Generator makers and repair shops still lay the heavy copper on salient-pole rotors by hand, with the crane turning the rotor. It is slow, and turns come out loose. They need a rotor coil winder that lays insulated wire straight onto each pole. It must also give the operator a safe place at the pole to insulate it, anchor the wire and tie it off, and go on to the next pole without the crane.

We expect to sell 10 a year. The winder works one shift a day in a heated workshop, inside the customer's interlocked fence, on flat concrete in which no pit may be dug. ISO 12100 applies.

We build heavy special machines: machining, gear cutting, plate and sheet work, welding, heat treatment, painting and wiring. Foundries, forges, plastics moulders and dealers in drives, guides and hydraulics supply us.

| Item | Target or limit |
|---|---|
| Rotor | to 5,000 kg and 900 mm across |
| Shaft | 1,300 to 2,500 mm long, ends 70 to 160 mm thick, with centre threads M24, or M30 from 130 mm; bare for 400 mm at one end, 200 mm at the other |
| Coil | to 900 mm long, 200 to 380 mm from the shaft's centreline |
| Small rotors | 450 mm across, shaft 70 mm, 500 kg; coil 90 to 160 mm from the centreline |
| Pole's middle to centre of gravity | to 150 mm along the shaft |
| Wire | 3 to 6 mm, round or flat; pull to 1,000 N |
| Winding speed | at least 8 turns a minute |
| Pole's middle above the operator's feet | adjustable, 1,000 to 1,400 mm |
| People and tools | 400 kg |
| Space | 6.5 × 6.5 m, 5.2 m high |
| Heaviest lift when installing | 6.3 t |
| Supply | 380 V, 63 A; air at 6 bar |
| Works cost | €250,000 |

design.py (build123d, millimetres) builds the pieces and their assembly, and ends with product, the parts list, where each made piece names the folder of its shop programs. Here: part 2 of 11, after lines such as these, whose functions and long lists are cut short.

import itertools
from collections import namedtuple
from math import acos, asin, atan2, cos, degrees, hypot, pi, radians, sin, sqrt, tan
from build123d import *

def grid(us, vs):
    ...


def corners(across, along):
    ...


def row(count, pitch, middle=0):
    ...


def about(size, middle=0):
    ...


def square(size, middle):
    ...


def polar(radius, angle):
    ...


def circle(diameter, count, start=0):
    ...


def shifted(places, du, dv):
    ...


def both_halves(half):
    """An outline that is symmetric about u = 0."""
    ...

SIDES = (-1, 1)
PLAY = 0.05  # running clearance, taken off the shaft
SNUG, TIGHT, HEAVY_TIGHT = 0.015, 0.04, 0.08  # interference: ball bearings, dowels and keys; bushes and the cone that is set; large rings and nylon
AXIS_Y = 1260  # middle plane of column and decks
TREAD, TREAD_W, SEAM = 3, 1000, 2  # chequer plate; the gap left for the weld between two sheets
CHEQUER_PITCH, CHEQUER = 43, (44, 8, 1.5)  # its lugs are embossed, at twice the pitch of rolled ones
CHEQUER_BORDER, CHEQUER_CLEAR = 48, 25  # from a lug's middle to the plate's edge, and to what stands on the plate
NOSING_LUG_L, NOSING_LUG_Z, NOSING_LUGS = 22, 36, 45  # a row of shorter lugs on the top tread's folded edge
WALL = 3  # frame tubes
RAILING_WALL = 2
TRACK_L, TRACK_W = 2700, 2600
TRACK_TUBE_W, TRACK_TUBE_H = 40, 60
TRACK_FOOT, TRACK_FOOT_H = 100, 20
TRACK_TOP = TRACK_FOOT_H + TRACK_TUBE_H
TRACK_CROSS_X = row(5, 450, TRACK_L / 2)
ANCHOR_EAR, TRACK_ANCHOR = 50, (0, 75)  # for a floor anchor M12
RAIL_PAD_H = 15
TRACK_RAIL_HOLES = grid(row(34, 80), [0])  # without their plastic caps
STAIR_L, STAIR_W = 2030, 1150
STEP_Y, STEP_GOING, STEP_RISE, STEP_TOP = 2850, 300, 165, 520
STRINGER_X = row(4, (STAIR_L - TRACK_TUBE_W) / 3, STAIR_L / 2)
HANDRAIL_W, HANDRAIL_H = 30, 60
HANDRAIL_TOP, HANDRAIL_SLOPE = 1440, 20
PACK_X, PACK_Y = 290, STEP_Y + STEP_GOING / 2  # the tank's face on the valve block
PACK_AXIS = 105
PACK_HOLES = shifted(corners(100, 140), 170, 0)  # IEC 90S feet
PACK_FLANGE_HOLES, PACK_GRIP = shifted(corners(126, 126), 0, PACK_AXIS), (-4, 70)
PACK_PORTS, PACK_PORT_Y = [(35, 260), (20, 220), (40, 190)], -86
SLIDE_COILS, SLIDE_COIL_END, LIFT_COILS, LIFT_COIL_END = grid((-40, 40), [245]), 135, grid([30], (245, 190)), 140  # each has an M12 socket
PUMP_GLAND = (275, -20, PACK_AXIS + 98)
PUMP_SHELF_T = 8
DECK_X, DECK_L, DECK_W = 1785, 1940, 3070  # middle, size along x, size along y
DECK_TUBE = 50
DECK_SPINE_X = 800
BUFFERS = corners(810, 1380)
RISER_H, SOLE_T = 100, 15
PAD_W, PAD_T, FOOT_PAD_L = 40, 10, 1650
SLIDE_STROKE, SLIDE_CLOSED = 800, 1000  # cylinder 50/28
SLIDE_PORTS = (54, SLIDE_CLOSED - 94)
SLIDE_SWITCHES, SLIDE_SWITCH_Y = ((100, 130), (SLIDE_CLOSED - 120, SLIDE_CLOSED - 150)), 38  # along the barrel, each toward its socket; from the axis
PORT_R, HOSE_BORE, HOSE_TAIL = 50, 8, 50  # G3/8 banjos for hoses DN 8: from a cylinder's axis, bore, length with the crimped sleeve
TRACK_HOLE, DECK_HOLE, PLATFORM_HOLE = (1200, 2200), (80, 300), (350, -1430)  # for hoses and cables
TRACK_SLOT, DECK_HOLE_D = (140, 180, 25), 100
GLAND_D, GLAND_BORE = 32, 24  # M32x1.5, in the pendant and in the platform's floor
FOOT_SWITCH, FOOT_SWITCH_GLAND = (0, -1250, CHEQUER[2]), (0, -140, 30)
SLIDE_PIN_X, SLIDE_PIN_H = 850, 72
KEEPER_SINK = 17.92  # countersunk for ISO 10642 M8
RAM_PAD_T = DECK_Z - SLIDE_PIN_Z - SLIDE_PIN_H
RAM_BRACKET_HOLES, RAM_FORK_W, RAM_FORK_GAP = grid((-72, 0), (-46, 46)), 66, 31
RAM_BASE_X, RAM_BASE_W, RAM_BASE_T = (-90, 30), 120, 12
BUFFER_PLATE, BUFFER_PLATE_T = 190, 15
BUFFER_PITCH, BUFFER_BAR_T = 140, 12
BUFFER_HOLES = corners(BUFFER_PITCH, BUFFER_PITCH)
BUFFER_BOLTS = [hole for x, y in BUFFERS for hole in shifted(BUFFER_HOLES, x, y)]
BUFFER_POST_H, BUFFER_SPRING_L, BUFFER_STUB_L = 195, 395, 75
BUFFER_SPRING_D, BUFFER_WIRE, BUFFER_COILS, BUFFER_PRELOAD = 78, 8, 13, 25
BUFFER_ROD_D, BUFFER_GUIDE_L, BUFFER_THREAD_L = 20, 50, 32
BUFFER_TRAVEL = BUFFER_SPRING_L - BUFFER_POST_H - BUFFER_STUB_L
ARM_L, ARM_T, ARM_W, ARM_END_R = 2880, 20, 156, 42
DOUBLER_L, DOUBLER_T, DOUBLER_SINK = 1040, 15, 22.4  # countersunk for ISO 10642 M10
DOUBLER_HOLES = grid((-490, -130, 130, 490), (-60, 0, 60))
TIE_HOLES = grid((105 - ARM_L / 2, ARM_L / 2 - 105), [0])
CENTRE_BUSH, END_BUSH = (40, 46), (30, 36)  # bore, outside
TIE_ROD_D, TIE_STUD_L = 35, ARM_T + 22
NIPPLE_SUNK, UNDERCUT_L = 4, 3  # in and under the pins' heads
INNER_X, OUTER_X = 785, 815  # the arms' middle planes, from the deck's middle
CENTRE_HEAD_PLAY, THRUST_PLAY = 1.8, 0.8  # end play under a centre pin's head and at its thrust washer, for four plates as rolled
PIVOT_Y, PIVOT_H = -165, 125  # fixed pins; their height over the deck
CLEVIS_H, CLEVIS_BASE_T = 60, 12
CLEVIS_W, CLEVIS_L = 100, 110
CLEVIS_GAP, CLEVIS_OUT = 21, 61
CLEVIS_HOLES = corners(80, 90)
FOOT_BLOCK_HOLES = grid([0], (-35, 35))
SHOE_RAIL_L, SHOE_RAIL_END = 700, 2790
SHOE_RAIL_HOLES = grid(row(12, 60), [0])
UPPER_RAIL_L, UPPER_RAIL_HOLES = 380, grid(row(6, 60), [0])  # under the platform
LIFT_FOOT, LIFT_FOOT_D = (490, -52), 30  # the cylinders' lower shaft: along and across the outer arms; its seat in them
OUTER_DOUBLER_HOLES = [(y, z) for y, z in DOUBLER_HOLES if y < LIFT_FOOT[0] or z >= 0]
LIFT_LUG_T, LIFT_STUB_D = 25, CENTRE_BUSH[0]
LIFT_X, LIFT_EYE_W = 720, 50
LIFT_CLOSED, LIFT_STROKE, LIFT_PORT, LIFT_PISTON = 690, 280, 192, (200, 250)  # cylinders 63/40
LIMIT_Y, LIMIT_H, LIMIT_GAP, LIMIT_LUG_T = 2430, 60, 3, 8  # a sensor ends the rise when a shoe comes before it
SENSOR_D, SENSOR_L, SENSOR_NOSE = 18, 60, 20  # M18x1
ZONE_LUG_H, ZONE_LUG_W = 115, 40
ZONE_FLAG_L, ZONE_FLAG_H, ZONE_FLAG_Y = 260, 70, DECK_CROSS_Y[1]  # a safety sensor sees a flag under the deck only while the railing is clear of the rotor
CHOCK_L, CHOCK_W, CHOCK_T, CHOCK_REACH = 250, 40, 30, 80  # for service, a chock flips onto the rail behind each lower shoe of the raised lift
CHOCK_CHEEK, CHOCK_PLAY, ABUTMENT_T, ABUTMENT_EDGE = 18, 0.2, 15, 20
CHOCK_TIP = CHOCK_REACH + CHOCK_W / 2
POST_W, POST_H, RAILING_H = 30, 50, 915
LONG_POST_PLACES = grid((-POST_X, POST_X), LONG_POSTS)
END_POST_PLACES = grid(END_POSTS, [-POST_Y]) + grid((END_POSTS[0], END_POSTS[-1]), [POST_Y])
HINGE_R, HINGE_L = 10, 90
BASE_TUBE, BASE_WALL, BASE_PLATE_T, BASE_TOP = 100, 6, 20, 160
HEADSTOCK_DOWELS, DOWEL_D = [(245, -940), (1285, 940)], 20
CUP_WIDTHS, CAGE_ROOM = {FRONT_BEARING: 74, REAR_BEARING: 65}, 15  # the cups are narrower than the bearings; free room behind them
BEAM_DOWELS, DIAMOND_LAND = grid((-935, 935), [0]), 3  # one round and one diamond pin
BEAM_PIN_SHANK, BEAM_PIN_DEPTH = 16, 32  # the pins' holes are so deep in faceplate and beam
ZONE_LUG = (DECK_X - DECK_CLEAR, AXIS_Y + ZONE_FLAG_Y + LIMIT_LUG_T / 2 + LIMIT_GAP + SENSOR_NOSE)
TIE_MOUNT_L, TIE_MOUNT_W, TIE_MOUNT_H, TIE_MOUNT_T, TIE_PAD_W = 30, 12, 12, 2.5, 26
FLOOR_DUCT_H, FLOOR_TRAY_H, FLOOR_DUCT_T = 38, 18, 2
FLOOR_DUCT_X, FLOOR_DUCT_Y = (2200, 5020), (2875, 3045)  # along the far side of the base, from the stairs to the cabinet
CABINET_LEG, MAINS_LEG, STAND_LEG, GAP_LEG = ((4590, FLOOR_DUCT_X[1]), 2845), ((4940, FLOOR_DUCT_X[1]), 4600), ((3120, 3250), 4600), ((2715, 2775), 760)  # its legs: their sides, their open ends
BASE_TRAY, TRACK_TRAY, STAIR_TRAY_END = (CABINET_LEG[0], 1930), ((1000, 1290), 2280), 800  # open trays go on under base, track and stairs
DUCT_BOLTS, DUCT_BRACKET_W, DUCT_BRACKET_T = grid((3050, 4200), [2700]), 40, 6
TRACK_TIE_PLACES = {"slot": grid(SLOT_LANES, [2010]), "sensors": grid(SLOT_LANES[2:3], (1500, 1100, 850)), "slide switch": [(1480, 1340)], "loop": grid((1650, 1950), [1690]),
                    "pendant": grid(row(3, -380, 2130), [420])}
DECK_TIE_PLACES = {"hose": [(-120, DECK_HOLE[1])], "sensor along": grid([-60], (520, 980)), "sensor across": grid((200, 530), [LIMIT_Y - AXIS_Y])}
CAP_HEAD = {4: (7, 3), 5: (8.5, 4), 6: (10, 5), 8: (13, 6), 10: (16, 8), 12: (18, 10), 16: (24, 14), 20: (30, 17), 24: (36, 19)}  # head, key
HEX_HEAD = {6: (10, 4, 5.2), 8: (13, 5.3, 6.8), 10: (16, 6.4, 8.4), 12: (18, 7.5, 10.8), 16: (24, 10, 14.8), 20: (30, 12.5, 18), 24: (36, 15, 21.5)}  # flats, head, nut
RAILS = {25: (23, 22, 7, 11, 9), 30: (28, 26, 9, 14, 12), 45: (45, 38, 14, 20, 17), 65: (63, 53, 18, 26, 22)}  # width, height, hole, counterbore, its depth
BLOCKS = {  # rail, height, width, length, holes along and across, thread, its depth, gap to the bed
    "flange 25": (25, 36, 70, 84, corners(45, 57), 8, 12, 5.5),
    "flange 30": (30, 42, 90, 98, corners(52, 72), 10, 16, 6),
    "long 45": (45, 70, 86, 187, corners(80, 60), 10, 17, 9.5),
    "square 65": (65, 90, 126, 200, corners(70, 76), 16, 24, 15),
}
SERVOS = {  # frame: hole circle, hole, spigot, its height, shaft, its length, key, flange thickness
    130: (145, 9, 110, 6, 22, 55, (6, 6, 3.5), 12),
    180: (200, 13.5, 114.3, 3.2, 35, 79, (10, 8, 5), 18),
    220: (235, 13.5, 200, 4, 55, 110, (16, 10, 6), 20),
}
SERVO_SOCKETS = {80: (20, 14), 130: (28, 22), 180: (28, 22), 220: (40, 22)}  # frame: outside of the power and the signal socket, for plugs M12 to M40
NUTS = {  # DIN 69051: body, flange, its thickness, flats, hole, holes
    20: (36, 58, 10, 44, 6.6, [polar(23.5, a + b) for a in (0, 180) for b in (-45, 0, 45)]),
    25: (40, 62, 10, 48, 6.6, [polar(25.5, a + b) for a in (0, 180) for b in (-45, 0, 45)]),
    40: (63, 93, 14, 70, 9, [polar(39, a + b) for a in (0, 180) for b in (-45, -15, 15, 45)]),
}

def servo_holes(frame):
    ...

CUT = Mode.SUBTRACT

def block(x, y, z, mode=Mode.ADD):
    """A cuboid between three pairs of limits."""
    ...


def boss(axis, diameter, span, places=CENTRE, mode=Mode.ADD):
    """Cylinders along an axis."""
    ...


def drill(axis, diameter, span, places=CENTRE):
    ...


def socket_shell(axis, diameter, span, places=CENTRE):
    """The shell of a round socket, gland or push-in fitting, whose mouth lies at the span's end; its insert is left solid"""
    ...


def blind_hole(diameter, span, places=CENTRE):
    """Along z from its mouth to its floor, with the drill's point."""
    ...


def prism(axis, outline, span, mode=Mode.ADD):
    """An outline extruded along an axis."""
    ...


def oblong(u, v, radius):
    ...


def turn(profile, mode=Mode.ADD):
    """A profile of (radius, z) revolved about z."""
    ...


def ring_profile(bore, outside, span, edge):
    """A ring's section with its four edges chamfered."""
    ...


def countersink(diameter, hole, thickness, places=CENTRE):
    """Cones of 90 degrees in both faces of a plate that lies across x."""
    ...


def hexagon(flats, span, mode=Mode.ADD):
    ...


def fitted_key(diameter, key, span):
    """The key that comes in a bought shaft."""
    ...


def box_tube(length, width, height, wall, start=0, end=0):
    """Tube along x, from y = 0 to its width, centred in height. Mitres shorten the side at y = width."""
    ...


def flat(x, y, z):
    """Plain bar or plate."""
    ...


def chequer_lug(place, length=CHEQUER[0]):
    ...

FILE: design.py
def chequered(plate, x, y, plain=()):
    """A tread plate with lugs embossed crosswise between two pairs of limits. Fields (x, y) stay plain for what stands on them."""
    us, vs = (row(int(abs(b - a) - 2 * CHEQUER_BORDER) // CHEQUER_PITCH + 1, CHEQUER_PITCH, (a + b) / 2) for a, b in (x, y))

    def free(*place):
        return not any(all(min(span) - CHEQUER_CLEAR < c < max(span) + CHEQUER_CLEAR for c, span in zip(place, field)) for field in plain)

    places = [Location((u, v), 45 * (-1) ** i) for i, u in enumerate(us) for v in vs[i % 2::2] if free(u, v)]
    *faces, first, second = plate.faces().sort_by(SortBy.AREA)
    for skin in (first, second):
        level = Pos(0, 0, skin.center().Z)
        lugs = [chequer_lug(level * place).faces().sort_by(Axis.Z) for place in places]
        faces += [Face(skin.outer_wire(), [*skin.inner_wires(), *[lug[0].outer_wire() for lug in lugs]]), *[face for lug in lugs for face in lug[1:]]]
    return Part([Solid(Shell(faces))])


def sleeve(bore, outside, length, edge=0):
    with BuildPart() as ring:
        if edge:
            turn(ring_profile(bore, outside, (0, length), edge))
        else:
            boss("Z", outside, (0, length))
            drill("Z", bore, (0, length))
    return ring.part


# ---- Standard parts. Socket screws are of class 12.9, hexagon bolts of 8.8. Threads that turn with the beam or a shaft,
# or move with a cylinder or buffer, are set in threadlocker unless they have a lock nut; the draw bolt is tightened for each rotor.
def make_cap_screw(d, length):  # ISO 4762
    head, key = CAP_HEAD[d]
    with BuildPart() as screw:
        turn([(0, -length), (d / 2 - 0.6, -length), (d / 2, 0.6 - length), (d / 2, 0), (head / 2, 0), (head / 2, 0.9 * d), (head / 2 - 0.1 * d, d), (0, d)])
        hexagon(key, (0.45 * d, d), CUT)
    return screw.part


def make_hex_bolt(d, length):  # ISO 4017
    flats, height, _ = HEX_HEAD[d]
    with BuildPart() as bolt:
        turn([(0, -length), (d / 2 - 0.6, -length), (d / 2, 0.6 - length), (d / 2, 0), (0, 0)])
        hexagon(flats, (0, height))
    return bolt.part


def make_sunk_screw(d, length):  # ISO 10642
    with BuildPart() as screw:
        turn([(0, -length), (0.4 * d, -length), (d / 2, 0.1 * d - length), (d / 2, -0.62 * d), (1.12 * d, 0), (0, 0)])
        hexagon(0.6 * d, (-0.44 * d, 0), CUT)
    return screw.part


def make_set_screw(d, length):  # ISO 4026
    with BuildPart() as screw:
        turn([(0, -length), (d / 2 - 0.6, -length), (d / 2, 0.6 - length), (d / 2, 0), (0, 0)])
        hexagon(d / 2, (-d / 2, 0), CUT)
    return screw.part


def make_nut(d):  # ISO 4032
    flats, _, height = HEX_HEAD[d]
    with BuildPart() as nut:
        hexagon(flats, (0, height))
        drill("Z", d, (0, height))
    return nut.part


def make_lock_nut(d):  # ISO 7040
    flats, _, height = HEX_HEAD[d]
    with BuildPart() as nut:
        add(make_nut(d))
        turn([(d / 2, height), (0.47 * flats, height), (0.4 * flats, 1.2 * d), (d / 2, 1.2 * d)])
    return nut.part


def make_floor_anchor(d, grip):  # wedge anchor with washer and nut; its length in the floor is left off
    flats, _, height = HEX_HEAD[d]
    seat, top = grip + 3, grip + 1.6 * d
    with BuildPart() as anchor:
        turn([(0, 0), (d / 2, 0), (d / 2, grip), (d, grip), (d, seat), (d / 2, seat), (d / 2, top - 1), (d / 2 - 1, top), (0, top)])
        hexagon(flats, (seat, seat + height))
    return anchor.part


def make_dowel(d, length):  # ISO 2338 m6
    r, lead = (d + SNUG) / 2, d / 10
    with BuildPart() as dowel:
        turn([(0, 0), (r - lead, 0), (r, lead), (r, length - lead), (r - lead, length), (0, length)])
    return dowel.part


def make_locating_pin(diamond):
    """Its shank is pressed in up to the shoulder at z = 0; its head has play and a long lead. The diamond's head is relieved along x, and takes up 0.19 of pitch either way."""
    shank, head, foot, tip = (BEAM_PIN_SHANK + 2 * SNUG) / 2, (DOWEL_D - PLAY) / 2, 7 - BEAM_PIN_DEPTH, BEAM_PIN_DEPTH - 0.5
    with BuildPart() as pin:
        turn([(0, foot), (shank - 1, foot), (shank, foot + 2), (shank, 0), (head, 0), (head, tip - 10), (head - 3, tip), (0, tip)])
        for s in SIDES if diamond else ():
            prism("Z", [(s * DIAMOND_LAND / 2, -head), (s * 0.7 * head, 0), (s * DIAMOND_LAND / 2, head), (s * DOWEL_D, head), (s * DOWEL_D, -head)], (0, tip), CUT)
    return pin.part


def make_circlip(size):
    groove, edge, thickness = size
    with BuildPart() as clip:
        add(sleeve(min(groove, edge), max(groove, edge), thickness))
        eyes = grid([sqrt((edge / 2) ** 2 - 5**2)], (-5, 5))
        boss("Z", 5, (0, thickness), eyes)
        block((0, max(groove, edge)), about(6), (0, thickness), CUT)
        drill("Z", 2, (0, thickness), eyes)
    return clip.part


def race_diameter(size):
    return size[0] + 0.32 * (size[1] - size[0])


def ball_race(size, play):
    """The inner ring's outside, with the track in which the balls hold the outer ring."""
    land, (low, high) = race_diameter(size) / 2 + play, about(0.4 * size[2] - 2 * play, size[2] / 2)
    return [(land, 0), (land, low), (land - 1.5, low), (land - 1.5, high), (land, high), (land, size[2])]


def make_inner_ring(size):
    with BuildPart() as ring:
        turn([(size[0] / 2, size[2]), (size[0] / 2, 0)] + ball_race(size, 0))
    return ring.part


def make_outer_ring(size):  # with its rolling elements
    with BuildPart() as ring:
        turn([(size[1] / 2, 0, 1), (size[1] / 2, size[2], 1)] + ball_race(size, PLAY)[::-1])
    return ring.part


def taper_race(size, z, play=0):
    """A point on the cup's raceway; the large end lies at z = 0."""
    return (0.408 * size[1] + (size[2] - z) * tan(radians(16)) - play, z)


def make_bearing_cone(size):  # with its rollers and cage
    bore, outside, width = size
    with BuildPart() as cone:
        turn([(bore / 2, width), (bore / 2, 0, 4), (0.41 * outside, 0), (0.41 * outside, 12), taper_race(size, 18, PLAY), taper_race(size, width, PLAY)])
    return cone.part


def make_bearing_cup(size):
    _, outside, width = size
    face = width - CUP_WIDTHS[size]
    with BuildPart() as cup:
        turn([(outside / 2, face), (outside / 2, width, 3), taper_race(size, width), taper_race(size, face)])
    return cup.part


def make_locknut(thread, outside, width):  # ZM and HM slotted nuts
    with BuildPart() as nut:
        turn([(thread / 2, 0), ((thread + outside) / 4, 0), (outside / 2, 0.3 * width), (outside / 2, width), (thread / 2, width)])
        with PolarLocations(outside / 2, 4):
            block(about(0.3 * (outside - thread)), about(0.5 * width), (0, width), CUT)
    return nut.part


def rail_outline(size, play=0):
    width, height = RAILS[size][:2]
    shape = [(0.5, 0), (0.5, 0.3), (0.325, 0.45), (0.325, 0.6), (0.5, 0.75), (0.5, 0.92), (0.42, 1)]
    return both_halves([(u * width + play, v * height + play * (v > 0.9)) for u, v in shape])


def rail_seat(size):
    """Height at which a rail's screws bear."""
    return RAILS[size][1] - RAILS[size][4]


def make_rail(size, length, holes):
    _, height, hole, counterbore, _ = RAILS[size]
    with BuildPart() as rail:
        prism("X", rail_outline(size), about(length))
        drill("Z", hole, (0, height), holes)
        drill("Z", counterbore, (rail_seat(size), height), holes)
    return rail.part


def make_guide_block(kind):
    size, height, width, length, holes, thread, depth, gap = BLOCKS[kind]
    with BuildPart() as guide:
        block(about(0.72 * length), about(width), (gap, height))
        block(about(length), about(1.95 * RAILS[size][0]), (gap, height - 2))  # end caps with wipers
        boss("Y", 6, (0, RAILS[size][0] + 9), [(0.43 * length, height - 9)])  # grease nipple
        prism("X", rail_outline(size, PLAY), about(length), CUT)
        drill("Z", thread, (height - depth, height), holes)
    return guide.part


def servo_sockets(frame, length):
    """The mouths of a servo's power and signal sockets, as (x, z)."""
    return (frame / 2 + 20, 75 - length), (frame / 2 + 5, 22.5 - length)


def make_servo_case(frame, length):
    """Flange face at z = 0, body toward -z, plugs toward +x."""
    _, hole, spigot, spigot_h, shaft, _, _, flange = SERVOS[frame]
    encoder, notch = 45, frame - 2 * (servo_holes(frame)[0][0] - hole)
    with BuildPart() as case:
        prism("Z", oblong(about(frame), about(frame), 0.1 * frame), (encoder - length, 0))
        with Locations(corners(frame, frame)):
            block(about(notch), about(notch), (-length, -flange), CUT)
        prism("Z", oblong(about(0.7 * frame), about(0.7 * frame), 0.15 * frame), (-length, encoder - length))
        boss("Z", spigot, (0, spigot_h))
        for d, (x, z) in zip(SERVO_SOCKETS[frame], servo_sockets(frame, length)):
            socket_shell("X", d, (0, x), [(0, z)])
        drill("Z", hole, (-flange, 0), servo_holes(frame))
        drill("Z", shaft + 2 * PLAY, (-30, spigot_h))
        drill("Z", 0.45 * frame + 2 * PLAY, (95 - length, -20))
    return case.part


def make_servo_shaft(frame, length):
    shaft, end, key = SERVOS[frame][4:7]
    with BuildPart() as rotor:
        boss("Z", shaft, (-30, end))
        boss("Z", 0.45 * frame, (95 + PLAY - length, -20 - PLAY))
        fitted_key(shaft, key, (15, end - 3))
    return rotor.part


def make_screw_nut(size, screw, length):
    """Flanged nut of a ball or lead screw: the flange's seat at z = 0, the body toward +z."""
    body, flange, thickness, flats, hole, holes = NUTS[size]
    with BuildPart() as nut:
        boss("Z", flange, (-thickness, 0))
        block(about(flange), about(flats), (-thickness, 0), Mode.INTERSECT)
        boss("Z", body, (0, length))
        drill("Z", screw + 2 * PLAY, (-thickness, length))
        drill("Z", hole, (-thickness, 0), holes)
    return nut.part


def make_tie_mount():
    """A bridge on a pad that is welded onto z = 0; cables cross it along y."""
    half, t, top = TIE_MOUNT_L / 2, TIE_MOUNT_T, TIE_MOUNT_H
    with BuildPart() as mount:
        block(about(TIE_MOUNT_L), about(TIE_PAD_W), (0, t))
        prism("Y", both_halves([(half - t, top - t, 0.5), (half - t, 0), (half, 0), (half, top, t + 0.5)]), about(TIE_MOUNT_W))
    return mount.part


def tie_fields(places):
    """A tread plate stays plain under these tie mounts."""
    return [square(TIE_MOUNT_L, place) for group in places.values() for place in group]


def make_floor_duct():
    """Trunking, trays, covers and the two brackets to the base are drawn in one piece"""
    t, middle, edge, strap = FLOOR_DUCT_T, sum(FLOOR_DUCT_Y) / 2, CABINET_LEG[1], DUCT_BRACKET_T
    legs = [(sides, (middle, mouth), FLOOR_DUCT_H) for sides, mouth in (CABINET_LEG, MAINS_LEG, STAND_LEG, GAP_LEG)]
    legs += [(sides, (start, mouth), FLOOR_TRAY_H) for (sides, mouth), start in ((BASE_TRAY, edge), (TRACK_TRAY, middle))]
    with BuildPart() as duct:
        block(FLOOR_DUCT_X, FLOOR_DUCT_Y, (0, FLOOR_DUCT_H))
        block((STAIR_TRAY_END, FLOOR_DUCT_X[0]), FLOOR_DUCT_Y, (0, FLOOR_TRAY_H))
        for sides, ends, height in legs:
            block(sides, ends, (0, height))
        block((STAIR_TRAY_END, FLOOR_DUCT_X[1] - t), (FLOOR_DUCT_Y[0] + t, FLOOR_DUCT_Y[1] - t), (t, FLOOR_DUCT_H - t), CUT)
        for (left, right), ends, _ in legs:
            block((left + t, right - t), ends, (t, FLOOR_DUCT_H - t), CUT)
        for x, y in DUCT_BOLTS:
            prism("X", [(y - 20, BASE_TOP), (edge, BASE_TOP), (edge, FLOOR_DUCT_H, strap), (middle, FLOOR_DUCT_H), (middle, FLOOR_DUCT_H + strap), (edge + strap, FLOOR_DUCT_H + strap),
                        (edge + strap, BASE_TOP + strap, strap), (y - 20, BASE_TOP + strap)], about(DUCT_BRACKET_W, x))
        drill("Z", 13.5, (BASE_TOP, BASE_TOP + strap), DUCT_BOLTS)
    return duct.part


def make_deck_grommet():
    """It lines a hole in a tread plate that lies on z = 0."""
    r = DECK_HOLE_D / 2 - 0.1
    half = [(r - 3.9, -1), (r - 2, -3), (r + 0.5, -3), (r + 1.3, 0), (r, 0)]
    with BuildPart() as grommet:
        turn(half + [(radius, TREAD - z) for radius, z in reversed(half)])
    return grommet.part


def track_slot(grow=0, middle=(0, 0)):
    return oblong(about(TRACK_SLOT[0] + 2 * grow, middle[0]), about(TRACK_SLOT[1] + 2 * grow, middle[1]), TRACK_SLOT[2] + grow)


def make_slot_edging():
    with BuildPart() as edging:
        for grow, span in ((2, (-2, 0)), (-0.1, (0, TREAD)), (2, (TREAD, TREAD + 2))):
            prism("Z", track_slot(grow), span)
        prism("Z", track_slot(-4), (-2, TREAD + 2), CUT)
    return edging.part


def make_flush_nipple():  # DIN 3405 A M6
    with BuildPart() as nipple:
        boss("Z", 6, (-6, 0))
        hexagon(7, (0, 3))
        turn([(0, -6), (1, -6), (1, 1.5), (2.8, 3), (0, 3)], CUT)
    return nipple.part


def hose_tail(axis, span, place):
    """A banjo's stem with the hose's crimped sleeve, from the banjo's middle outward."""
    boss(axis, 13, span, [place])
    boss(axis, 19, (span[0] + 0.4 * (span[1] - span[0]), span[1]), [place])
    drill(axis, HOSE_BORE, span, [place])


G38, G38_PITCH = 16.66, 1.337  # ISO 228


def make_port_fitting(tail):
    """A G3/8 stud with a hose tail, or blind as a plug."""
    with BuildPart() as fitting:
        boss("Z", G38, (-10, 0))
        hexagon(22, (0, 8))
        if tail:
            hose_tail("Z", (-10, HOSE_TAIL), (0, 0))
    return fitting.part


def make_hinge_fixed():
    """Weld-on butt hinge about z; both leaves lie on the plane y = HINGE_R."""
    with BuildPart() as leaf:
        boss("Z", 2 * HINGE_R - 1, about(HINGE_L))
        block((-35, 0), (4, HINGE_R), about(HINGE_L))
        block((-14, 14), about(2 * HINGE_R), about(40.2), CUT)
        boss("Z", 10, about(HINGE_L))
    return leaf.part


def make_hinge_leaf():
    with BuildPart() as leaf:
        boss("Z", 2 * HINGE_R - 1, about(40))
        block((0, 35), (4, HINGE_R), about(40))
        block((14, 35), (4, HINGE_R), about(HINGE_L))
        drill("Z", 10 + 2 * PLAY, about(40))
    return leaf.part


# ---- Track and stairs
def track_tube(length, mitre=0):
    return box_tube(length, TRACK_TUBE_W, TRACK_TUBE_H, WALL, mitre, mitre)


def make_track_foot():
    return flat(about(TRACK_FOOT), about(TRACK_FOOT), (0, TRACK_FOOT_H))


def make_anchor_foot():
    half = TRACK_FOOT / 2
    with BuildPart() as foot:
        prism("Z", both_halves([(half, -half), (half, half + ANCHOR_EAR, 20)]), (0, TRACK_FOOT_H))
        drill("Z", 14, (0, TRACK_FOOT_H), [TRACK_ANCHOR])
    return foot.part


def make_track_side():
    return track_tube(TRACK_L, 45)


def make_track_end():
    return track_tube(TRACK_W, 45)


def make_track_cross():
    return track_tube(TRACK_W - 2 * TRACK_TUBE_W)


def track_sheet(i):
    """The limits of a tread plate, counted from the near rail."""
    start = TRACK_TUBE_W + i * (TREAD_W + SEAM)
    return (WALL, TRACK_L - WALL), (start, min(start + TREAD_W, TRACK_W - TRACK_TUBE_W))


def make_near_track_tread():
    with BuildPart() as plate:
        block(*track_sheet(0), (0, TREAD))
    return chequered(plate.part, *track_sheet(0), [square(ZONE_LUG_W, ZONE_LUG), *tie_fields(TRACK_TIE_PLACES)])


def make_track_tread():
    with BuildPart() as plate:
        block(*track_sheet(1), (0, TREAD))
        drill("Z", 14, (0, TREAD), shifted(RAM_BRACKET_HOLES, SLIDE_PIN_X, AXIS_Y))
    return chequered(plate.part, *track_sheet(1), [([SLIDE_PIN_X + x for x in RAM_BASE_X], about(RAM_BASE_W, AXIS_Y)), *tie_fields(TRACK_TIE_PLACES)])


def make_far_track_tread():
    with BuildPart() as plate:
        block(*track_sheet(2), (0, TREAD))
        prism("Z", track_slot(0, TRACK_HOLE), (0, TREAD), CUT)
    return chequered(plate.part, *track_sheet(2), [(about(TRACK_SLOT[0], TRACK_HOLE[0]), about(TRACK_SLOT[1], TRACK_HOLE[1])), *tie_fields(TRACK_TIE_PLACES)])


def make_rail_pad():  # rail bed 30
    with BuildPart() as pad:
        block(about(TRACK_L), about(TRACK_TUBE_W), (0, RAIL_PAD_H))
        drill("Z", 8, (0, RAIL_PAD_H), TRACK_RAIL_HOLES)
    return pad.part


def ram_pad(x):
    with BuildPart() as pad:
        block(x, about(RAM_BASE_W + 20), (-RAM_PAD_T, 0))
        drill("Z", 12, (-RAM_PAD_T, 0), RAM_BRACKET_HOLES)
    return pad.part


def make_ram_pad():  # between two of the track's cross tubes
    return ram_pad((TRACK_CROSS_X[0] + TRACK_TUBE_W / 2 - SLIDE_PIN_X, TRACK_CROSS_X[1] - TRACK_TUBE_W / 2 - SLIDE_PIN_X))


def make_deck_ram_pad():  # under the deck's side and spine
    pin = SLIDE_PIN_X + SLIDE_CLOSED + SLIDE_STROKE - DECK_X
    return ram_pad((pin - DECK_L / 2 + 5, pin - DECK_SPINE_X + DECK_TUBE / 2 - 5))


def make_ram_bracket():
    top = SLIDE_PIN_H + 24
    with BuildPart() as bracket:
        prism("Y", [(-70, 0), (30, 0), (30, top, 20), (-22, top, 30), (-55, RAM_BASE_T, 11), (-70, RAM_BASE_T)], about(RAM_FORK_W))
        block((-70, 30), about(RAM_FORK_GAP), (0, top), CUT)
        block(RAM_BASE_X, about(RAM_BASE_W), (0, RAM_BASE_T))
        drill("Y", 20, about(RAM_FORK_W), [(0, SLIDE_PIN_H)])
        drill("Z", 13.5, (0, RAM_BASE_T), RAM_BRACKET_HOLES)
    return bracket.part


def grease_way(head, bush, diameter):
    """From a nipple sunk in a pin's head to the middle of its bush."""
    drill("Z", 12, (head, head + NIPPLE_SUNK))
    drill("Z", 6, (head, head + NIPPLE_SUNK + 9))
    blind_hole(5, (head, bush + 2))
    drill("Y", 3, about(diameter), [(0, bush)])


def undercut(r):
    """Under a pin's head at z = 0; the grinding wheel runs out in it."""
    return [(r - 0.7, 0, 0.6), (r - 0.7, 1), (r, UNDERCUT_L)]


def headed_pin(diameter, grip, greased=False):
    """The head bears at z = 0; the far end is tapped M8 for a keeper."""
    r, head = (diameter - PLAY) / 2, diameter / 2 + 4
    with BuildPart() as pin:
        turn([(0, -5), (head - 1, -5), (head, -4), (head, 0), *undercut(r), (r, grip - 1), (r - 1, grip), (0, grip)])
        drill("Z", 8, (grip - 20, grip))
        if greased:
            grease_way(-5, grip / 2, diameter)
    return pin.part


def make_ram_pin():
    return headed_pin(20, RAM_FORK_W)


def make_keeper():
    with BuildPart() as keeper:
        turn([(4.5, 0), (19, 0), (19, 5), (18, 6), (KEEPER_SINK / 2, 6), (4.5, 6 - (KEEPER_SINK - 9) / 2)])
    return keeper.part

def make_slide_barrel():
    """Along z from the rear pin; the pins lie along y."""
    with BuildPart() as barrel:
        boss("Z", 63, (40, SLIDE_CLOSED - 60))
        boss("Y", 46, about(30))
        block(about(40), about(30), (0, 40))
        boss("X", 24, (-PORT_R - 12, 0), grid([0], SLIDE_PORTS))
        for port in SLIDE_PORTS:
            hose_tail("Z", (port, port - HOSE_TAIL), (-PORT_R, 0))
            drill("Z", 38, about(12, port))
        drill("X", HOSE_BORE + 2, (-PORT_R - 5, 0), grid([0], SLIDE_PORTS))
        for back, mouth in SLIDE_SWITCHES:  # end switches with M8 sockets
            block(about(14), (28, SLIDE_SWITCH_Y + 6), about(40, back))
            socket_shell("Z", 9, (back, mouth), [(0, SLIDE_SWITCH_Y)])
        drill("Y", 20, about(30))
        drill("Z", 50, (60, 100 + SLIDE_STROKE))
        drill("Z", 28 + 2 * PLAY, (60, SLIDE_CLOSED))
    return barrel.part


def make_slide_rod():
    """Toward -z from its pin."""
    with BuildPart() as rod:
        boss("Z", 28, (60 - SLIDE_CLOSED, -15))
        boss("Z", 50 - 2 * PLAY, (60 - SLIDE_CLOSED, 100 - SLIDE_CLOSED))
        boss("Y", 46, about(30))
        drill("Y", 20, about(30))
    return rod.part


def make_stair_side():
    return track_tube(STAIR_L, 45)


def make_stair_end():
    return track_tube(STAIR_W, 45)


def make_stair_cross():
    return track_tube(STAIR_W - 2 * TRACK_TUBE_W)


def step_height(step):
    """Top of a tread; step 0 is the highest."""
    return STEP_TOP - step * STEP_RISE


def stair_leg(step):
    return track_tube(step_height(step) - TREAD - TRACK_TUBE_H - TRACK_TOP)


def make_tall_leg():
    return stair_leg(0)


def make_middle_leg():
    return stair_leg(1)


def make_low_leg():
    return stair_leg(2)


def make_step_bearer():
    return track_tube(STEP_GOING)


def nosing(side, drop):
    """A tread's folded edge, from the underside round to the top."""
    inside, outside = side * (STEP_GOING / 2 + TREAD), side * (STEP_GOING / 2 + 2 * TREAD)
    return [(inside, -TREAD, TREAD), (inside, -drop), (outside, -drop), (outside, 0, 2 * TREAD)]


def stair_tread(back, lugs=()):
    with BuildPart() as tread:
        prism("X", nosing(1, STEP_RISE) + back, (0, STAIR_L))
        if lugs:
            for skin, mode in ((2 * TREAD, Mode.ADD), (TREAD, CUT)):
                add([chequer_lug(Plane.XZ.offset(STEP_GOING / 2 + skin).location * place, NOSING_LUG_L) for place in lugs], mode=mode)
    return chequered(tread.part, (HANDRAIL_H, STAIR_L - HANDRAIL_H), (-STEP_GOING / 2, STEP_GOING / 2 + 4 * TREAD))


def make_top_tread():
    lugs = [Location((x, -NOSING_LUG_Z), 45 * (-1) ** i) for i, x in enumerate(row(NOSING_LUGS, CHEQUER_PITCH, STAIR_L / 2))]
    return stair_tread(nosing(-1, TRACK_TUBE_H)[::-1], lugs)


def make_step_tread():
    return stair_tread([(-STEP_GOING / 2, 0), (-STEP_GOING / 2, -TREAD)])


def make_apron():
    sheet = (WALL, STAIR_L - WALL), (0, STEP_Y - TRACK_W)
    with BuildPart() as plate:
        block(*sheet, (0, TREAD))
    return chequered(plate.part, *sheet)


def make_pump_shelf():
    with BuildPart() as shelf:
        block((WALL, STRINGER_X[1] + TRACK_TUBE_W / 2 - WALL), about(176), (0, PUMP_SHELF_T))
        drill("Z", 8, (0, PUMP_SHELF_T), shifted(PACK_HOLES, PACK_X, 0))
    return shelf.part


def handrail_tube(length, start, end):
    return box_tube(length, HANDRAIL_W, HANDRAIL_H, RAILING_WALL, start, end)


def handrail_top(run):
    return HANDRAIL_TOP - run * tan(radians(HANDRAIL_SLOPE))


def make_handrail():
    return handrail_tube(3 * STEP_GOING / cos(radians(HANDRAIL_SLOPE)), 45 + HANDRAIL_SLOPE / 2, 45 - HANDRAIL_SLOPE / 2)


def make_top_newel():
    return handrail_tube(HANDRAIL_TOP - step_height(0), 0, 45 + HANDRAIL_SLOPE / 2)


def make_bottom_newel():
    return handrail_tube(handrail_top(3 * STEP_GOING) - step_height(2), 0, 45 - HANDRAIL_SLOPE / 2)


def baluster(step):
    under = handrail_top((step + 1) * STEP_GOING - HANDRAIL_W) - HANDRAIL_W / cos(radians(HANDRAIL_SLOPE))
    return handrail_tube(under - step_height(step), 0, HANDRAIL_SLOPE)


def make_upper_baluster():
    return baluster(0)


def make_lower_baluster():
    return baluster(1)


def make_oil_tank():
    with BuildPart() as tank:
        prism("X", oblong(about(172), about(200, PACK_AXIS), 14), (-230, -22))
        prism("X", oblong(about(168), about(196, PACK_AXIS), 12), (-228, -24), CUT)
        for seam in ((-230, -228), (-24, -22)):  # the end walls' welded rims
            prism("X", oblong(about(176), about(204, PACK_AXIS), 16), seam)
        boss("X", 120, (-22, 0), [(0, PACK_AXIS)])
        block((-4, 0), about(146), about(146, PACK_AXIS))
        drill("X", 110, (-24, 0), [(0, PACK_AXIS)])
        drill("X", 6.6, (-4, 0), PACK_FLANGE_HOLES)
        boss("Z", 36, (PACK_AXIS + 100, PACK_AXIS + 140), [(-60, 0)])  # filler and breather
        boss("X", 18, (-240, -230), [(-50, 40)])  # drain plug
        block((-220, -165), (-88, -86), (PACK_AXIS - 15, PACK_AXIS + 85))  # level gauge: its plate and its glass
        prism("Y", oblong(about(16, -192), (PACK_AXIS - 5, PACK_AXIS + 75), 7), (-92, -88))
    return tank.part


def make_valve_block():
    with BuildPart() as valves:
        block((0, 60), about(150), (30, 290))
        boss("X", 110 - PLAY, (-18, 0), [(0, PACK_AXIS)])  # spigot for the tank's neck
        prism("X", oblong(about(66), about(72, PACK_AXIS), 14), (-95, 0))  # gear pump
        boss("Z", 30, (PACK_AXIS - 52, PACK_AXIS), [(-75, 0)])  # suction strainer; it passes the tank's neck
        boss("X", 46, (60, SLIDE_COIL_END), SLIDE_COILS)  # solenoids: deck forward and back
        socket_shell("X", 14, (SLIDE_COIL_END, SLIDE_COIL_END + 10), SLIDE_COILS)
        boss("Y", 46, (75, LIFT_COIL_END), LIFT_COILS)  # solenoids of the seat valves that raise and lower
        socket_shell("Y", 14, (LIFT_COIL_END, LIFT_COIL_END + 10), LIFT_COILS)
        boss("X", 24, (-40, 0), [(-40, 255)])  # relief valve, 160 bar
        boss("X", 24, (-40, 0), [(40, 255)])  # the slide's relief valve, 60 bar
        boss("X", 12, (-20, 0), [(0, 270)])  # hand valve that lowers the platform without current
        boss("X", 30, (-34, -20), [(0, 270)])
        boss("Y", 24, (PACK_PORT_Y - 12, 0), PACK_PORTS)
        for x, z in PACK_PORTS:
            hose_tail("X", (x, x + HOSE_TAIL), (PACK_PORT_Y, z))
        drill("Y", HOSE_BORE + 2, (PACK_PORT_Y - 5, -40), PACK_PORTS)
        boss("X", 6, PACK_GRIP, PACK_FLANGE_HOLES)  # the unit's own bolts hold tank and motor
        for (y, z), (x, side) in grid(PACK_FLANGE_HOLES, list(zip(PACK_GRIP, SIDES))):
            prism("X", shifted(circle(11.5, 6), y, z), (x, x + 4 * side))
    return valves.part


def make_pump_motor():  # IEC 90
    with BuildPart() as motor:
        boss("X", 135, (60, 260), [(0, PACK_AXIS)])
        with Locations([Location((0, 0, PACK_AXIS), (angle, 0, 0)) for angle in range(0, 180, 15)]):
            block((80, 255), about(156), about(4))  # fins
        boss("X", 160, (60, 78), [(0, PACK_AXIS)])
        block((60, 70), about(146), about(146, PACK_AXIS))
        drill("X", 6.6, (60, 70), PACK_FLANGE_HOLES)
        boss("X", 160, (255, 335), [(0, PACK_AXIS)])  # fan cowl
        block((160, 255), about(90), (PACK_AXIS + 55, PACK_AXIS + 115))  # terminal box; its inside is left undrawn
        socket_shell("X", 22, (255, PUMP_GLAND[0]), [PUMP_GLAND[1:]])  # cable gland
        block((100, 240), about(90), (0, 55))
        block((100, 240), about(170), (0, 12))
        drill("Z", 10, (0, 12), PACK_HOLES)
    return motor.part


# ---- Sliding deck and work deck
def deck_tube(length, mitre=0):
    return box_tube(length, DECK_TUBE, DECK_TUBE, WALL, mitre, mitre)


def make_deck_side():
    return deck_tube(DECK_W, 45)


def make_deck_end():
    return deck_tube(DECK_L, 45)


def make_deck_spine():
    return deck_tube(DECK_W - 2 * DECK_TUBE)


def make_deck_cross():
    return deck_tube(2 * DECK_SPINE_X - DECK_TUBE)


def deck_sheet(side):
    sheet = (side * SEAM / 2, side * (DECK_L / 2 - WALL)), about(DECK_W - 2 * WALL)
    pads = (side * (INNER_X - CLEVIS_W / 2), side * (OUTER_X + PAD_W / 2)), about(DECK_W)
    chock = (side * (OUTER_X - CHOCK_REACH - CHOCK_TIP), side * OUTER_X), (DECK_W / 2 - CHOCK_L, DECK_W / 2)
    with BuildPart() as plate:
        block(*sheet, (0, TREAD))
        drill("Z", 11, (0, TREAD), BUFFER_BOLTS)
        drill("Z", DECK_HOLE_D, (0, TREAD), [DECK_HOLE])
    return chequered(plate.part, *sheet, [pads, chock, square(DECK_HOLE_D, DECK_HOLE), *[square(BUFFER_PLATE, place) for place in BUFFERS], *tie_fields(DECK_TIE_PLACES)])


def make_near_deck_tread():
    return deck_sheet(-1)


def make_deck_tread():
    return deck_sheet(1)


def platform_sheet(side):
    """It is notched round the posts, which stand on the frame."""
    with BuildPart() as plate:
        block((0, side * DECK_L / 2), about(DECK_W), (0, TREAD))  # the two sheets are butt-welded
        with Locations(LONG_POST_PLACES):
            block(about(POST_H + SEAM), about(POST_W + SEAM), (0, TREAD), CUT)
        with Locations(END_POST_PLACES):
            block(about(POST_W + SEAM), about(POST_H + SEAM), (0, TREAD), CUT)
        drill("Z", GLAND_D + 0.5, (0, TREAD), [PLATFORM_HOLE])
    return chequered(plate.part, (side * SEAM / 2, side * (DECK_L / 2 - POST_H)), about(DECK_W - 2 * POST_H), [square(GLAND_D + 10, PLATFORM_HOLE)])


def make_near_platform_tread():
    return platform_sheet(-1)


def make_platform_tread():
    return platform_sheet(1)


def make_foot_switch():
    """A pedal under a hood that is open toward +y; it jogs the spindle."""
    with BuildPart() as switch:
        prism("Y", both_halves([(75, 0), (75, 125, 20)]), (-70, 120))
        prism("Y", both_halves([(72, 4), (72, 122, 17)]), (-67, 120), CUT)
        prism("Z", oblong(about(100), (-120, -60), 8), (0, 65))
        prism("X", [(-67, 4), (90, 4), (90, 22), (-67, 50)], about(85))
        socket_shell("Y", 18, (-120, FOOT_SWITCH_GLAND[1]), [FOOT_SWITCH_GLAND[::2]])  # cable gland
    return switch.part


def make_riser():
    return track_tube(RISER_H)


def make_riser_sole():  # flange block 30 table
    with BuildPart() as sole:
        block(about(90), about(96), (0, SOLE_T))
        drill("Z", 11, (0, SOLE_T), BLOCKS["flange 30"][4])
    return sole.part


def make_foot_pad():
    with BuildPart() as pad:
        block(about(PAD_W), (0, FOOT_PAD_L), (0, PAD_T))
        drill("Z", 8, (0, PAD_T), shifted(FOOT_BLOCK_HOLES, 0, PIVOT_Y - AXIS_Y + DECK_W / 2))
    return pad.part


def shoe_pad(rail_length, holes):  # rail bed 25; along x from the rail's middle
    end = AXIS_Y + DECK_W / 2 - SHOE_RAIL_END + rail_length / 2
    with BuildPart() as pad:
        block((end - DECK_W + FOOT_PAD_L, end), about(PAD_W), (-PAD_T, 0))
        drill("Z", 6, (-PAD_T, 0), holes)
    return pad.part


def make_shoe_pad():
    return shoe_pad(SHOE_RAIL_L, SHOE_RAIL_HOLES)


def make_upper_shoe_pad():
    return shoe_pad(UPPER_RAIL_L, UPPER_RAIL_HOLES)


def make_buffer_bar():  # under the tread, it takes the bolts of two buffers
    with BuildPart() as bar:
        block(about(1000), about(30), (-BUFFER_BAR_T, 0))
        drill("Z", 10, (-BUFFER_BAR_T, 0), grid(sorted({x for x, _ in BUFFER_BOLTS}), [0]))
    return bar.part


def make_buffer_plate():
    with BuildPart() as plate:
        prism("Z", oblong(about(BUFFER_PLATE), about(BUFFER_PLATE), 10), (-BUFFER_PLATE_T, 0))
        drill("Z", 11, (-BUFFER_PLATE_T, 0), BUFFER_HOLES)
        drill("Z", 40.5, (-BUFFER_PLATE_T, 0))
    return plate.part


def make_buffer_post():
    guide, floor, top = BUFFER_ROD_D / 2, BUFFER_POST_H - BUFFER_GUIDE_L, BUFFER_POST_H
    with BuildPart() as post:
        turn([(15, -10), (20, -10), (20, 0), (29, 0), (29, top - 4), (25, top), (guide, top), (guide, floor), (15, floor)])
    return post.part


BUFFER_ROD_L = BUFFER_TRAVEL + BUFFER_GUIDE_L


def make_buffer_rod():  # guides the cap and holds the spring's preload
    r, top, tip = BUFFER_ROD_D / 2 - 0.1, BUFFER_ROD_L, BUFFER_ROD_L + BUFFER_THREAD_L
    with BuildPart() as rod:
        turn([(0, -8), (13, -8), (14, -7), (14, 0), (r, 0), (r, top - 1), (r - 0.5, top), (6.5, top, 0.8), (6.5, top + 3), (8, top + 5), (8, tip - 1.5), (6.5, tip), (0, tip)])
        block(about(3), about(30), (-8, -5), CUT)  # for a screwdriver
    return rod.part


def make_buffer_spring():
    return sleeve(BUFFER_SPRING_D - 2 * BUFFER_WIRE, BUFFER_SPRING_D, BUFFER_SPRING_L)


BUFFER_CAP_THREAD = (-BUFFER_STUB_L, BUFFER_THREAD_L + 6 - BUFFER_STUB_L)


def make_buffer_cap():
    with BuildPart() as cap:
        turn([(0, -BUFFER_STUB_L), (25, -BUFFER_STUB_L), (29, 4 - BUFFER_STUB_L), (29, 0), (49, 0), (49, 47), (46, 50), (0, 50)])
        drill("Z", 16, BUFFER_CAP_THREAD)
    return cap.part


# ---- Scissor; arms lie along y, their thickness along x
def scissor_arm(holes):
    ends = grid(about(ARM_L), [0])
    taper = degrees(atan2(ARM_W / 2 - ARM_END_R, (ARM_L - DOUBLER_L) / 2))
    nose_y, nose_z = polar(ARM_END_R, 90 - taper)
    with BuildPart() as arm:
        with BuildSketch(Plane.YZ):
            with BuildLine():
                for s in SIDES:
                    Polyline((-ARM_L / 2 - nose_y, s * nose_z), (-DOUBLER_L / 2, s * ARM_W / 2), (DOUBLER_L / 2, s * ARM_W / 2), (ARM_L / 2 + nose_y, s * nose_z))
                    ThreePointArc((s * (ARM_L / 2 + nose_y), nose_z), (s * (ARM_L / 2 + ARM_END_R), 0), (s * (ARM_L / 2 + nose_y), -nose_z))
            make_face()
        extrude(amount=ARM_T / 2, both=True)
        drill("X", CENTRE_BUSH[1], about(ARM_T))
        drill("X", END_BUSH[1], about(ARM_T), ends)
        drill("X", 16.5, about(ARM_T), TIE_HOLES)
        drill("X", 10, about(ARM_T), holes)
    return arm.part


def make_scissor_arm():
    return scissor_arm(DOUBLER_HOLES)


def make_outer_scissor_arm():
    with BuildPart() as arm:
        add(scissor_arm(OUTER_DOUBLER_HOLES))
        drill("X", LIFT_FOOT_D, about(ARM_T), [LIFT_FOOT])
        countersink(LIFT_FOOT_D + 3, LIFT_FOOT_D, ARM_T, [LIFT_FOOT])
    return arm.part


def doubler(holes, centre_hole):
    """Its holes are countersunk from both faces, so that it serves either side of the lift."""
    with BuildPart() as plate:
        prism("X", oblong(about(DOUBLER_L), about(ARM_W), 10), about(DOUBLER_T))
        drill("X", centre_hole, about(DOUBLER_T))
        drill("X", 11, about(DOUBLER_T), holes)
        countersink(DOUBLER_SINK, 11, DOUBLER_T, holes)
    return plate.part


def make_outer_doubler():
    with BuildPart() as plate:
        add(doubler(OUTER_DOUBLER_HOLES, CENTRE_BUSH[0]))
        drill("X", 16.5, about(DOUBLER_T), [LIFT_FOOT])
    return plate.part


def make_inner_doubler():
    return doubler(DOUBLER_HOLES, CENTRE_BUSH[0] + 1)


def make_lift_lug():
    with BuildPart() as lug:
        prism("X", both_halves([(90, -95), (90, -20), (35, 42, 30)]), about(LIFT_LUG_T))
        drill("X", LIFT_STUB_D, about(LIFT_LUG_T))
        countersink(LIFT_STUB_D + 4, LIFT_STUB_D, LIFT_LUG_T)
    return lug.part


def bush(size):
    """Its bore closes by the interference as it is pressed in."""
    return sleeve(size[0] + TIGHT, size[1] + TIGHT, ARM_T, 0.5)


def make_centre_bush():
    return bush(CENTRE_BUSH)


def make_end_bush():
    return bush(END_BUSH)


def make_thrust_washer():
    return sleeve(40.5, 90, OUTER_X - INNER_X - ARM_T - THRUST_PLAY)


CENTRE_GRIP = OUTER_X - INNER_X + ARM_T + 2 * DOUBLER_T + CENTRE_HEAD_PLAY


def make_centre_pin():
    r, end = (CENTRE_BUSH[0] - PLAY) / 2, CENTRE_GRIP
    with BuildPart() as pin:
        turn([(0, -8), (29, -8), (30, -7), (30, 0), *undercut(r), (r, end - 2), (r - 1, end), (9.75, end, 1), (9.75, end + 3), (12, end + 6), (12, end + 35), (10, end + 37), (0, end + 37)])
        grease_way(-8, CENTRE_HEAD_PLAY + DOUBLER_T + ARM_T / 2, CENTRE_BUSH[0])
    return pin.part


def make_centre_washer():
    return sleeve(25, 72, 5)


def double_ended(half):
    """A shaft that is the same at both ends, from the profile of one."""
    with BuildPart() as shaft:
        turn([(r, -z, *radius) for r, z, *radius in reversed(half)] + half)
    return shaft.part


def tie_rod(arm_x):
    r, shoulder = TIE_ROD_D / 2, arm_x - ARM_T / 2
    end = shoulder + TIE_STUD_L
    return double_ended([(r, shoulder - 1), (r - 1, shoulder), (8, shoulder), (8, end - 1.5), (6.5, end), (0, end)])


def make_inner_tie_rod():
    return tie_rod(INNER_X)


def make_outer_tie_rod():
    return tie_rod(OUTER_X)


def lift_journal(shoulder, stub, end):
    """One end of a shaft for the cylinders: collar, journal for the eye, and the stub that the arm holds."""
    collar, eye, r = LIFT_X - (LIFT_EYE_W + 1) / 2, (60 - PLAY) / 2, (stub - PLAY) / 2
    return [(35, collar - 1), (34, collar), (eye, collar, 2), (eye, shoulder - 2), (eye - 1, shoulder), (r, shoulder, 1.5), (r, end - 2), (r - 1, end)]


def make_lower_lift_shaft():
    shoulder = OUTER_X - ARM_T / 2
    step, end = shoulder + ARM_T - 0.5, shoulder + TIE_STUD_L + DOUBLER_T
    return double_ended(lift_journal(shoulder, LIFT_FOOT_D, step) + [(8, step), (8, end - 1.5), (6.5, end), (0, end)])


def make_upper_lift_shaft():
    end = INNER_X - ARM_T / 2 - 1
    return double_ended(lift_journal(end + 1 - LIFT_LUG_T, LIFT_STUB_D, end) + [(0, end)])


def split_eye(side):
    """An eye about x. Its cap, on that side in z, is screwed on, so that the cylinder comes off its shafts."""
    boss("X", 88, about(LIFT_EYE_W))
    block(about(LIFT_EYE_W), about(116), about(36))
    boss("Z", 13, (0, side * 26), grid((-12, 12), (-49, 49)))
    for y in about(116):
        block(about(LIFT_EYE_W), about(2, y), about(1), CUT)  # the cap's seam


def make_lift_barrel():
    """Along z from the lower shaft, which lies along x."""
    gland, top = LIFT_CLOSED - 110, LIFT_PISTON[1] + LIFT_STROKE
    with BuildPart() as barrel:
        boss("Z", 76, (55, gland))
        split_eye(-1)
        block(about(LIFT_EYE_W), about(56), (0, 55))
        block(about(40), (-PORT_R - 14, 0), about(30, LIFT_PORT))  # port block with hose-burst valve
        hose_tail("Z", (LIFT_PORT, LIFT_PORT - HOSE_TAIL), (0, -PORT_R))
        drill("X", G38, (8, 20), [(-PORT_R, LIFT_PORT)])
        drill("X", HOSE_BORE + 1, (0, 20), [(-PORT_R, LIFT_PORT)])
        drill("Y", HOSE_BORE + 2, (-PORT_R - 6, 0), [(0, LIFT_PORT)])
        drill("Z", 50, (LIFT_PORT - 7, top + 10))
        drill("Y", 4, (-40, 0), [(0, top + 5)])  # breather
        drill("X", 60, about(LIFT_EYE_W))
        countersink(64, 60, LIFT_EYE_W)
        drill("Z", 63, (LIFT_PISTON[0], top))
        drill("Z", 40 + 2 * PLAY, (top, gland))
    return barrel.part


def make_lift_rod():
    """Toward -z from the upper shaft."""
    with BuildPart() as rod:
        boss("Z", 40, (LIFT_PISTON[0] - LIFT_CLOSED, -35))
        boss("Z", 63 - 2 * PLAY, [z - LIFT_CLOSED for z in LIFT_PISTON])
        split_eye(1)
        drill("X", 60, about(LIFT_EYE_W))
        countersink(64, 60, LIFT_EYE_W)
    return rod.part


def make_clevis():
    """The pin lies along x at the origin, the base below it."""
    with BuildPart() as clevis:
        boss("X", 2 * ARM_END_R, about(CLEVIS_OUT))
        block(about(CLEVIS_OUT), about(2 * ARM_END_R), (-CLEVIS_H, 0))
        block(about(CLEVIS_GAP), about(CLEVIS_L), (-CLEVIS_H, ARM_END_R), CUT)
        block(about(CLEVIS_W), about(CLEVIS_L), (-CLEVIS_H, CLEVIS_BASE_T - CLEVIS_H))
        drill("X", END_BUSH[0], about(CLEVIS_OUT))
        drill("Z", 9, (-CLEVIS_H, CLEVIS_BASE_T - CLEVIS_H), CLEVIS_HOLES)
    return clevis.part


def make_foot_block():
    height = PIVOT_H - CLEVIS_H
    with BuildPart() as foot:
        block(about(CLEVIS_W), about(CLEVIS_L + 10), (1, height))
        block(about(PAD_W + 0.2), about(CLEVIS_L + 10), (0, PAD_T), CUT)  # straddles its pad
        drill("Z", 9, (0, height), FOOT_BLOCK_HOLES)
        drill("Z", 15, (PAD_T + 36, height), FOOT_BLOCK_HOLES)
        drill("Z", 8, (height - 18, height), CLEVIS_HOLES)
    return foot.part


SHOE_PLATE_T = PIVOT_H - CLEVIS_H - PAD_T - BLOCKS["flange 25"][1]


def make_shoe_plate():  # flange block 25 table
    holes = [(y, x) for x, y in BLOCKS["flange 25"][4]]
    with BuildPart() as plate:
        block(about(CLEVIS_W), about(CLEVIS_L), (0, SHOE_PLATE_T))
        drill("Z", 9, (0, SHOE_PLATE_T), holes)
        drill("Z", 15, (10, SHOE_PLATE_T), holes)
        drill("Z", 8, (0, SHOE_PLATE_T), CLEVIS_HOLES)
    return plate.part


def make_pivot_pin():
    return headed_pin(END_BUSH[0], CLEVIS_OUT, greased=True)


def make_sensor_lug():
    with BuildPart() as lug:
        block(about(40), (-LIMIT_H, 20), (-LIMIT_LUG_T, 0))
        block(about(40), (-LIMIT_H, LIMIT_LUG_T - LIMIT_H), (-LIMIT_LUG_T, 40 - LIMIT_LUG_T))
        drill("Z", SENSOR_D, (-LIMIT_LUG_T, 0))
    return lug.part


def make_zone_lug():
    with BuildPart() as lug:
        block(about(ZONE_LUG_W), (-ZONE_LUG_H, 20), (-LIMIT_LUG_T, 0))
        drill("Z", SENSOR_D, (-LIMIT_LUG_T, 0))
    return lug.part


def make_zone_flag():
    return flat((0, ZONE_FLAG_L), about(LIMIT_LUG_T), (-ZONE_FLAG_H, 0))


CHOCK_H = PAD_T + RAILS[25][1] + CHOCK_T / 2  # its pivot over the deck


def make_chock():
    """The maintenance prop of EN 1570-1, pivoted about z. It is flipped from the stairs, and then stands between shoe and abutment with 14 kN."""
    side, heel = CHOCK_TIP - CHOCK_W, -CHOCK_T / 2
    with BuildPart() as chock:
        prism("Y", [(heel, 0), (CHOCK_TIP, 0), (CHOCK_TIP, CHOCK_L), (side, CHOCK_L), (side, CHOCK_CHEEK, 12), (heel, CHOCK_CHEEK)], about(CHOCK_T))
        drill("Z", 12.5, (0, CHOCK_CHEEK))
    return chock.part


def make_chock_abutment():
    with BuildPart() as plate:
        prism("Y", oblong((-ABUTMENT_EDGE, CHOCK_TIP + ABUTMENT_EDGE), (-CHOCK_H - DECK_TUBE + 8, ABUTMENT_EDGE), 6), about(ABUTMENT_T))
        drill("Y", 12, about(ABUTMENT_T))
    return plate.part


def make_lift_sensor():
    r, back = SENSOR_D / 2, SENSOR_NOSE - SENSOR_L
    with BuildPart() as sensor:
        turn([(0, back - 4), (4, back - 4), (4, back - 12), (6, back - 12), (6, back), (r, back), (r, SENSOR_NOSE - 1), (r - 1, SENSOR_NOSE), (0, SENSOR_NOSE)])
    return sensor.part


def make_sensor_nut():
    with BuildPart() as nut:
        hexagon(24, (0, 4))
        drill("Z", SENSOR_D, (0, 4))
    return nut.part


# ---- Railing and gates
def railing_tube(length, mitre=0):
    return box_tube(length, POST_W, POST_H, RAILING_WALL, mitre, mitre)


def top_rail(length, end=45):
    return box_tube(length, POST_H, POST_W, RAILING_WALL, 45, end)


def make_railing_post():
    return railing_tube(TREAD + RAILING_H - POST_W)


def make_long_top_rail():
    return top_rail(DECK_W)
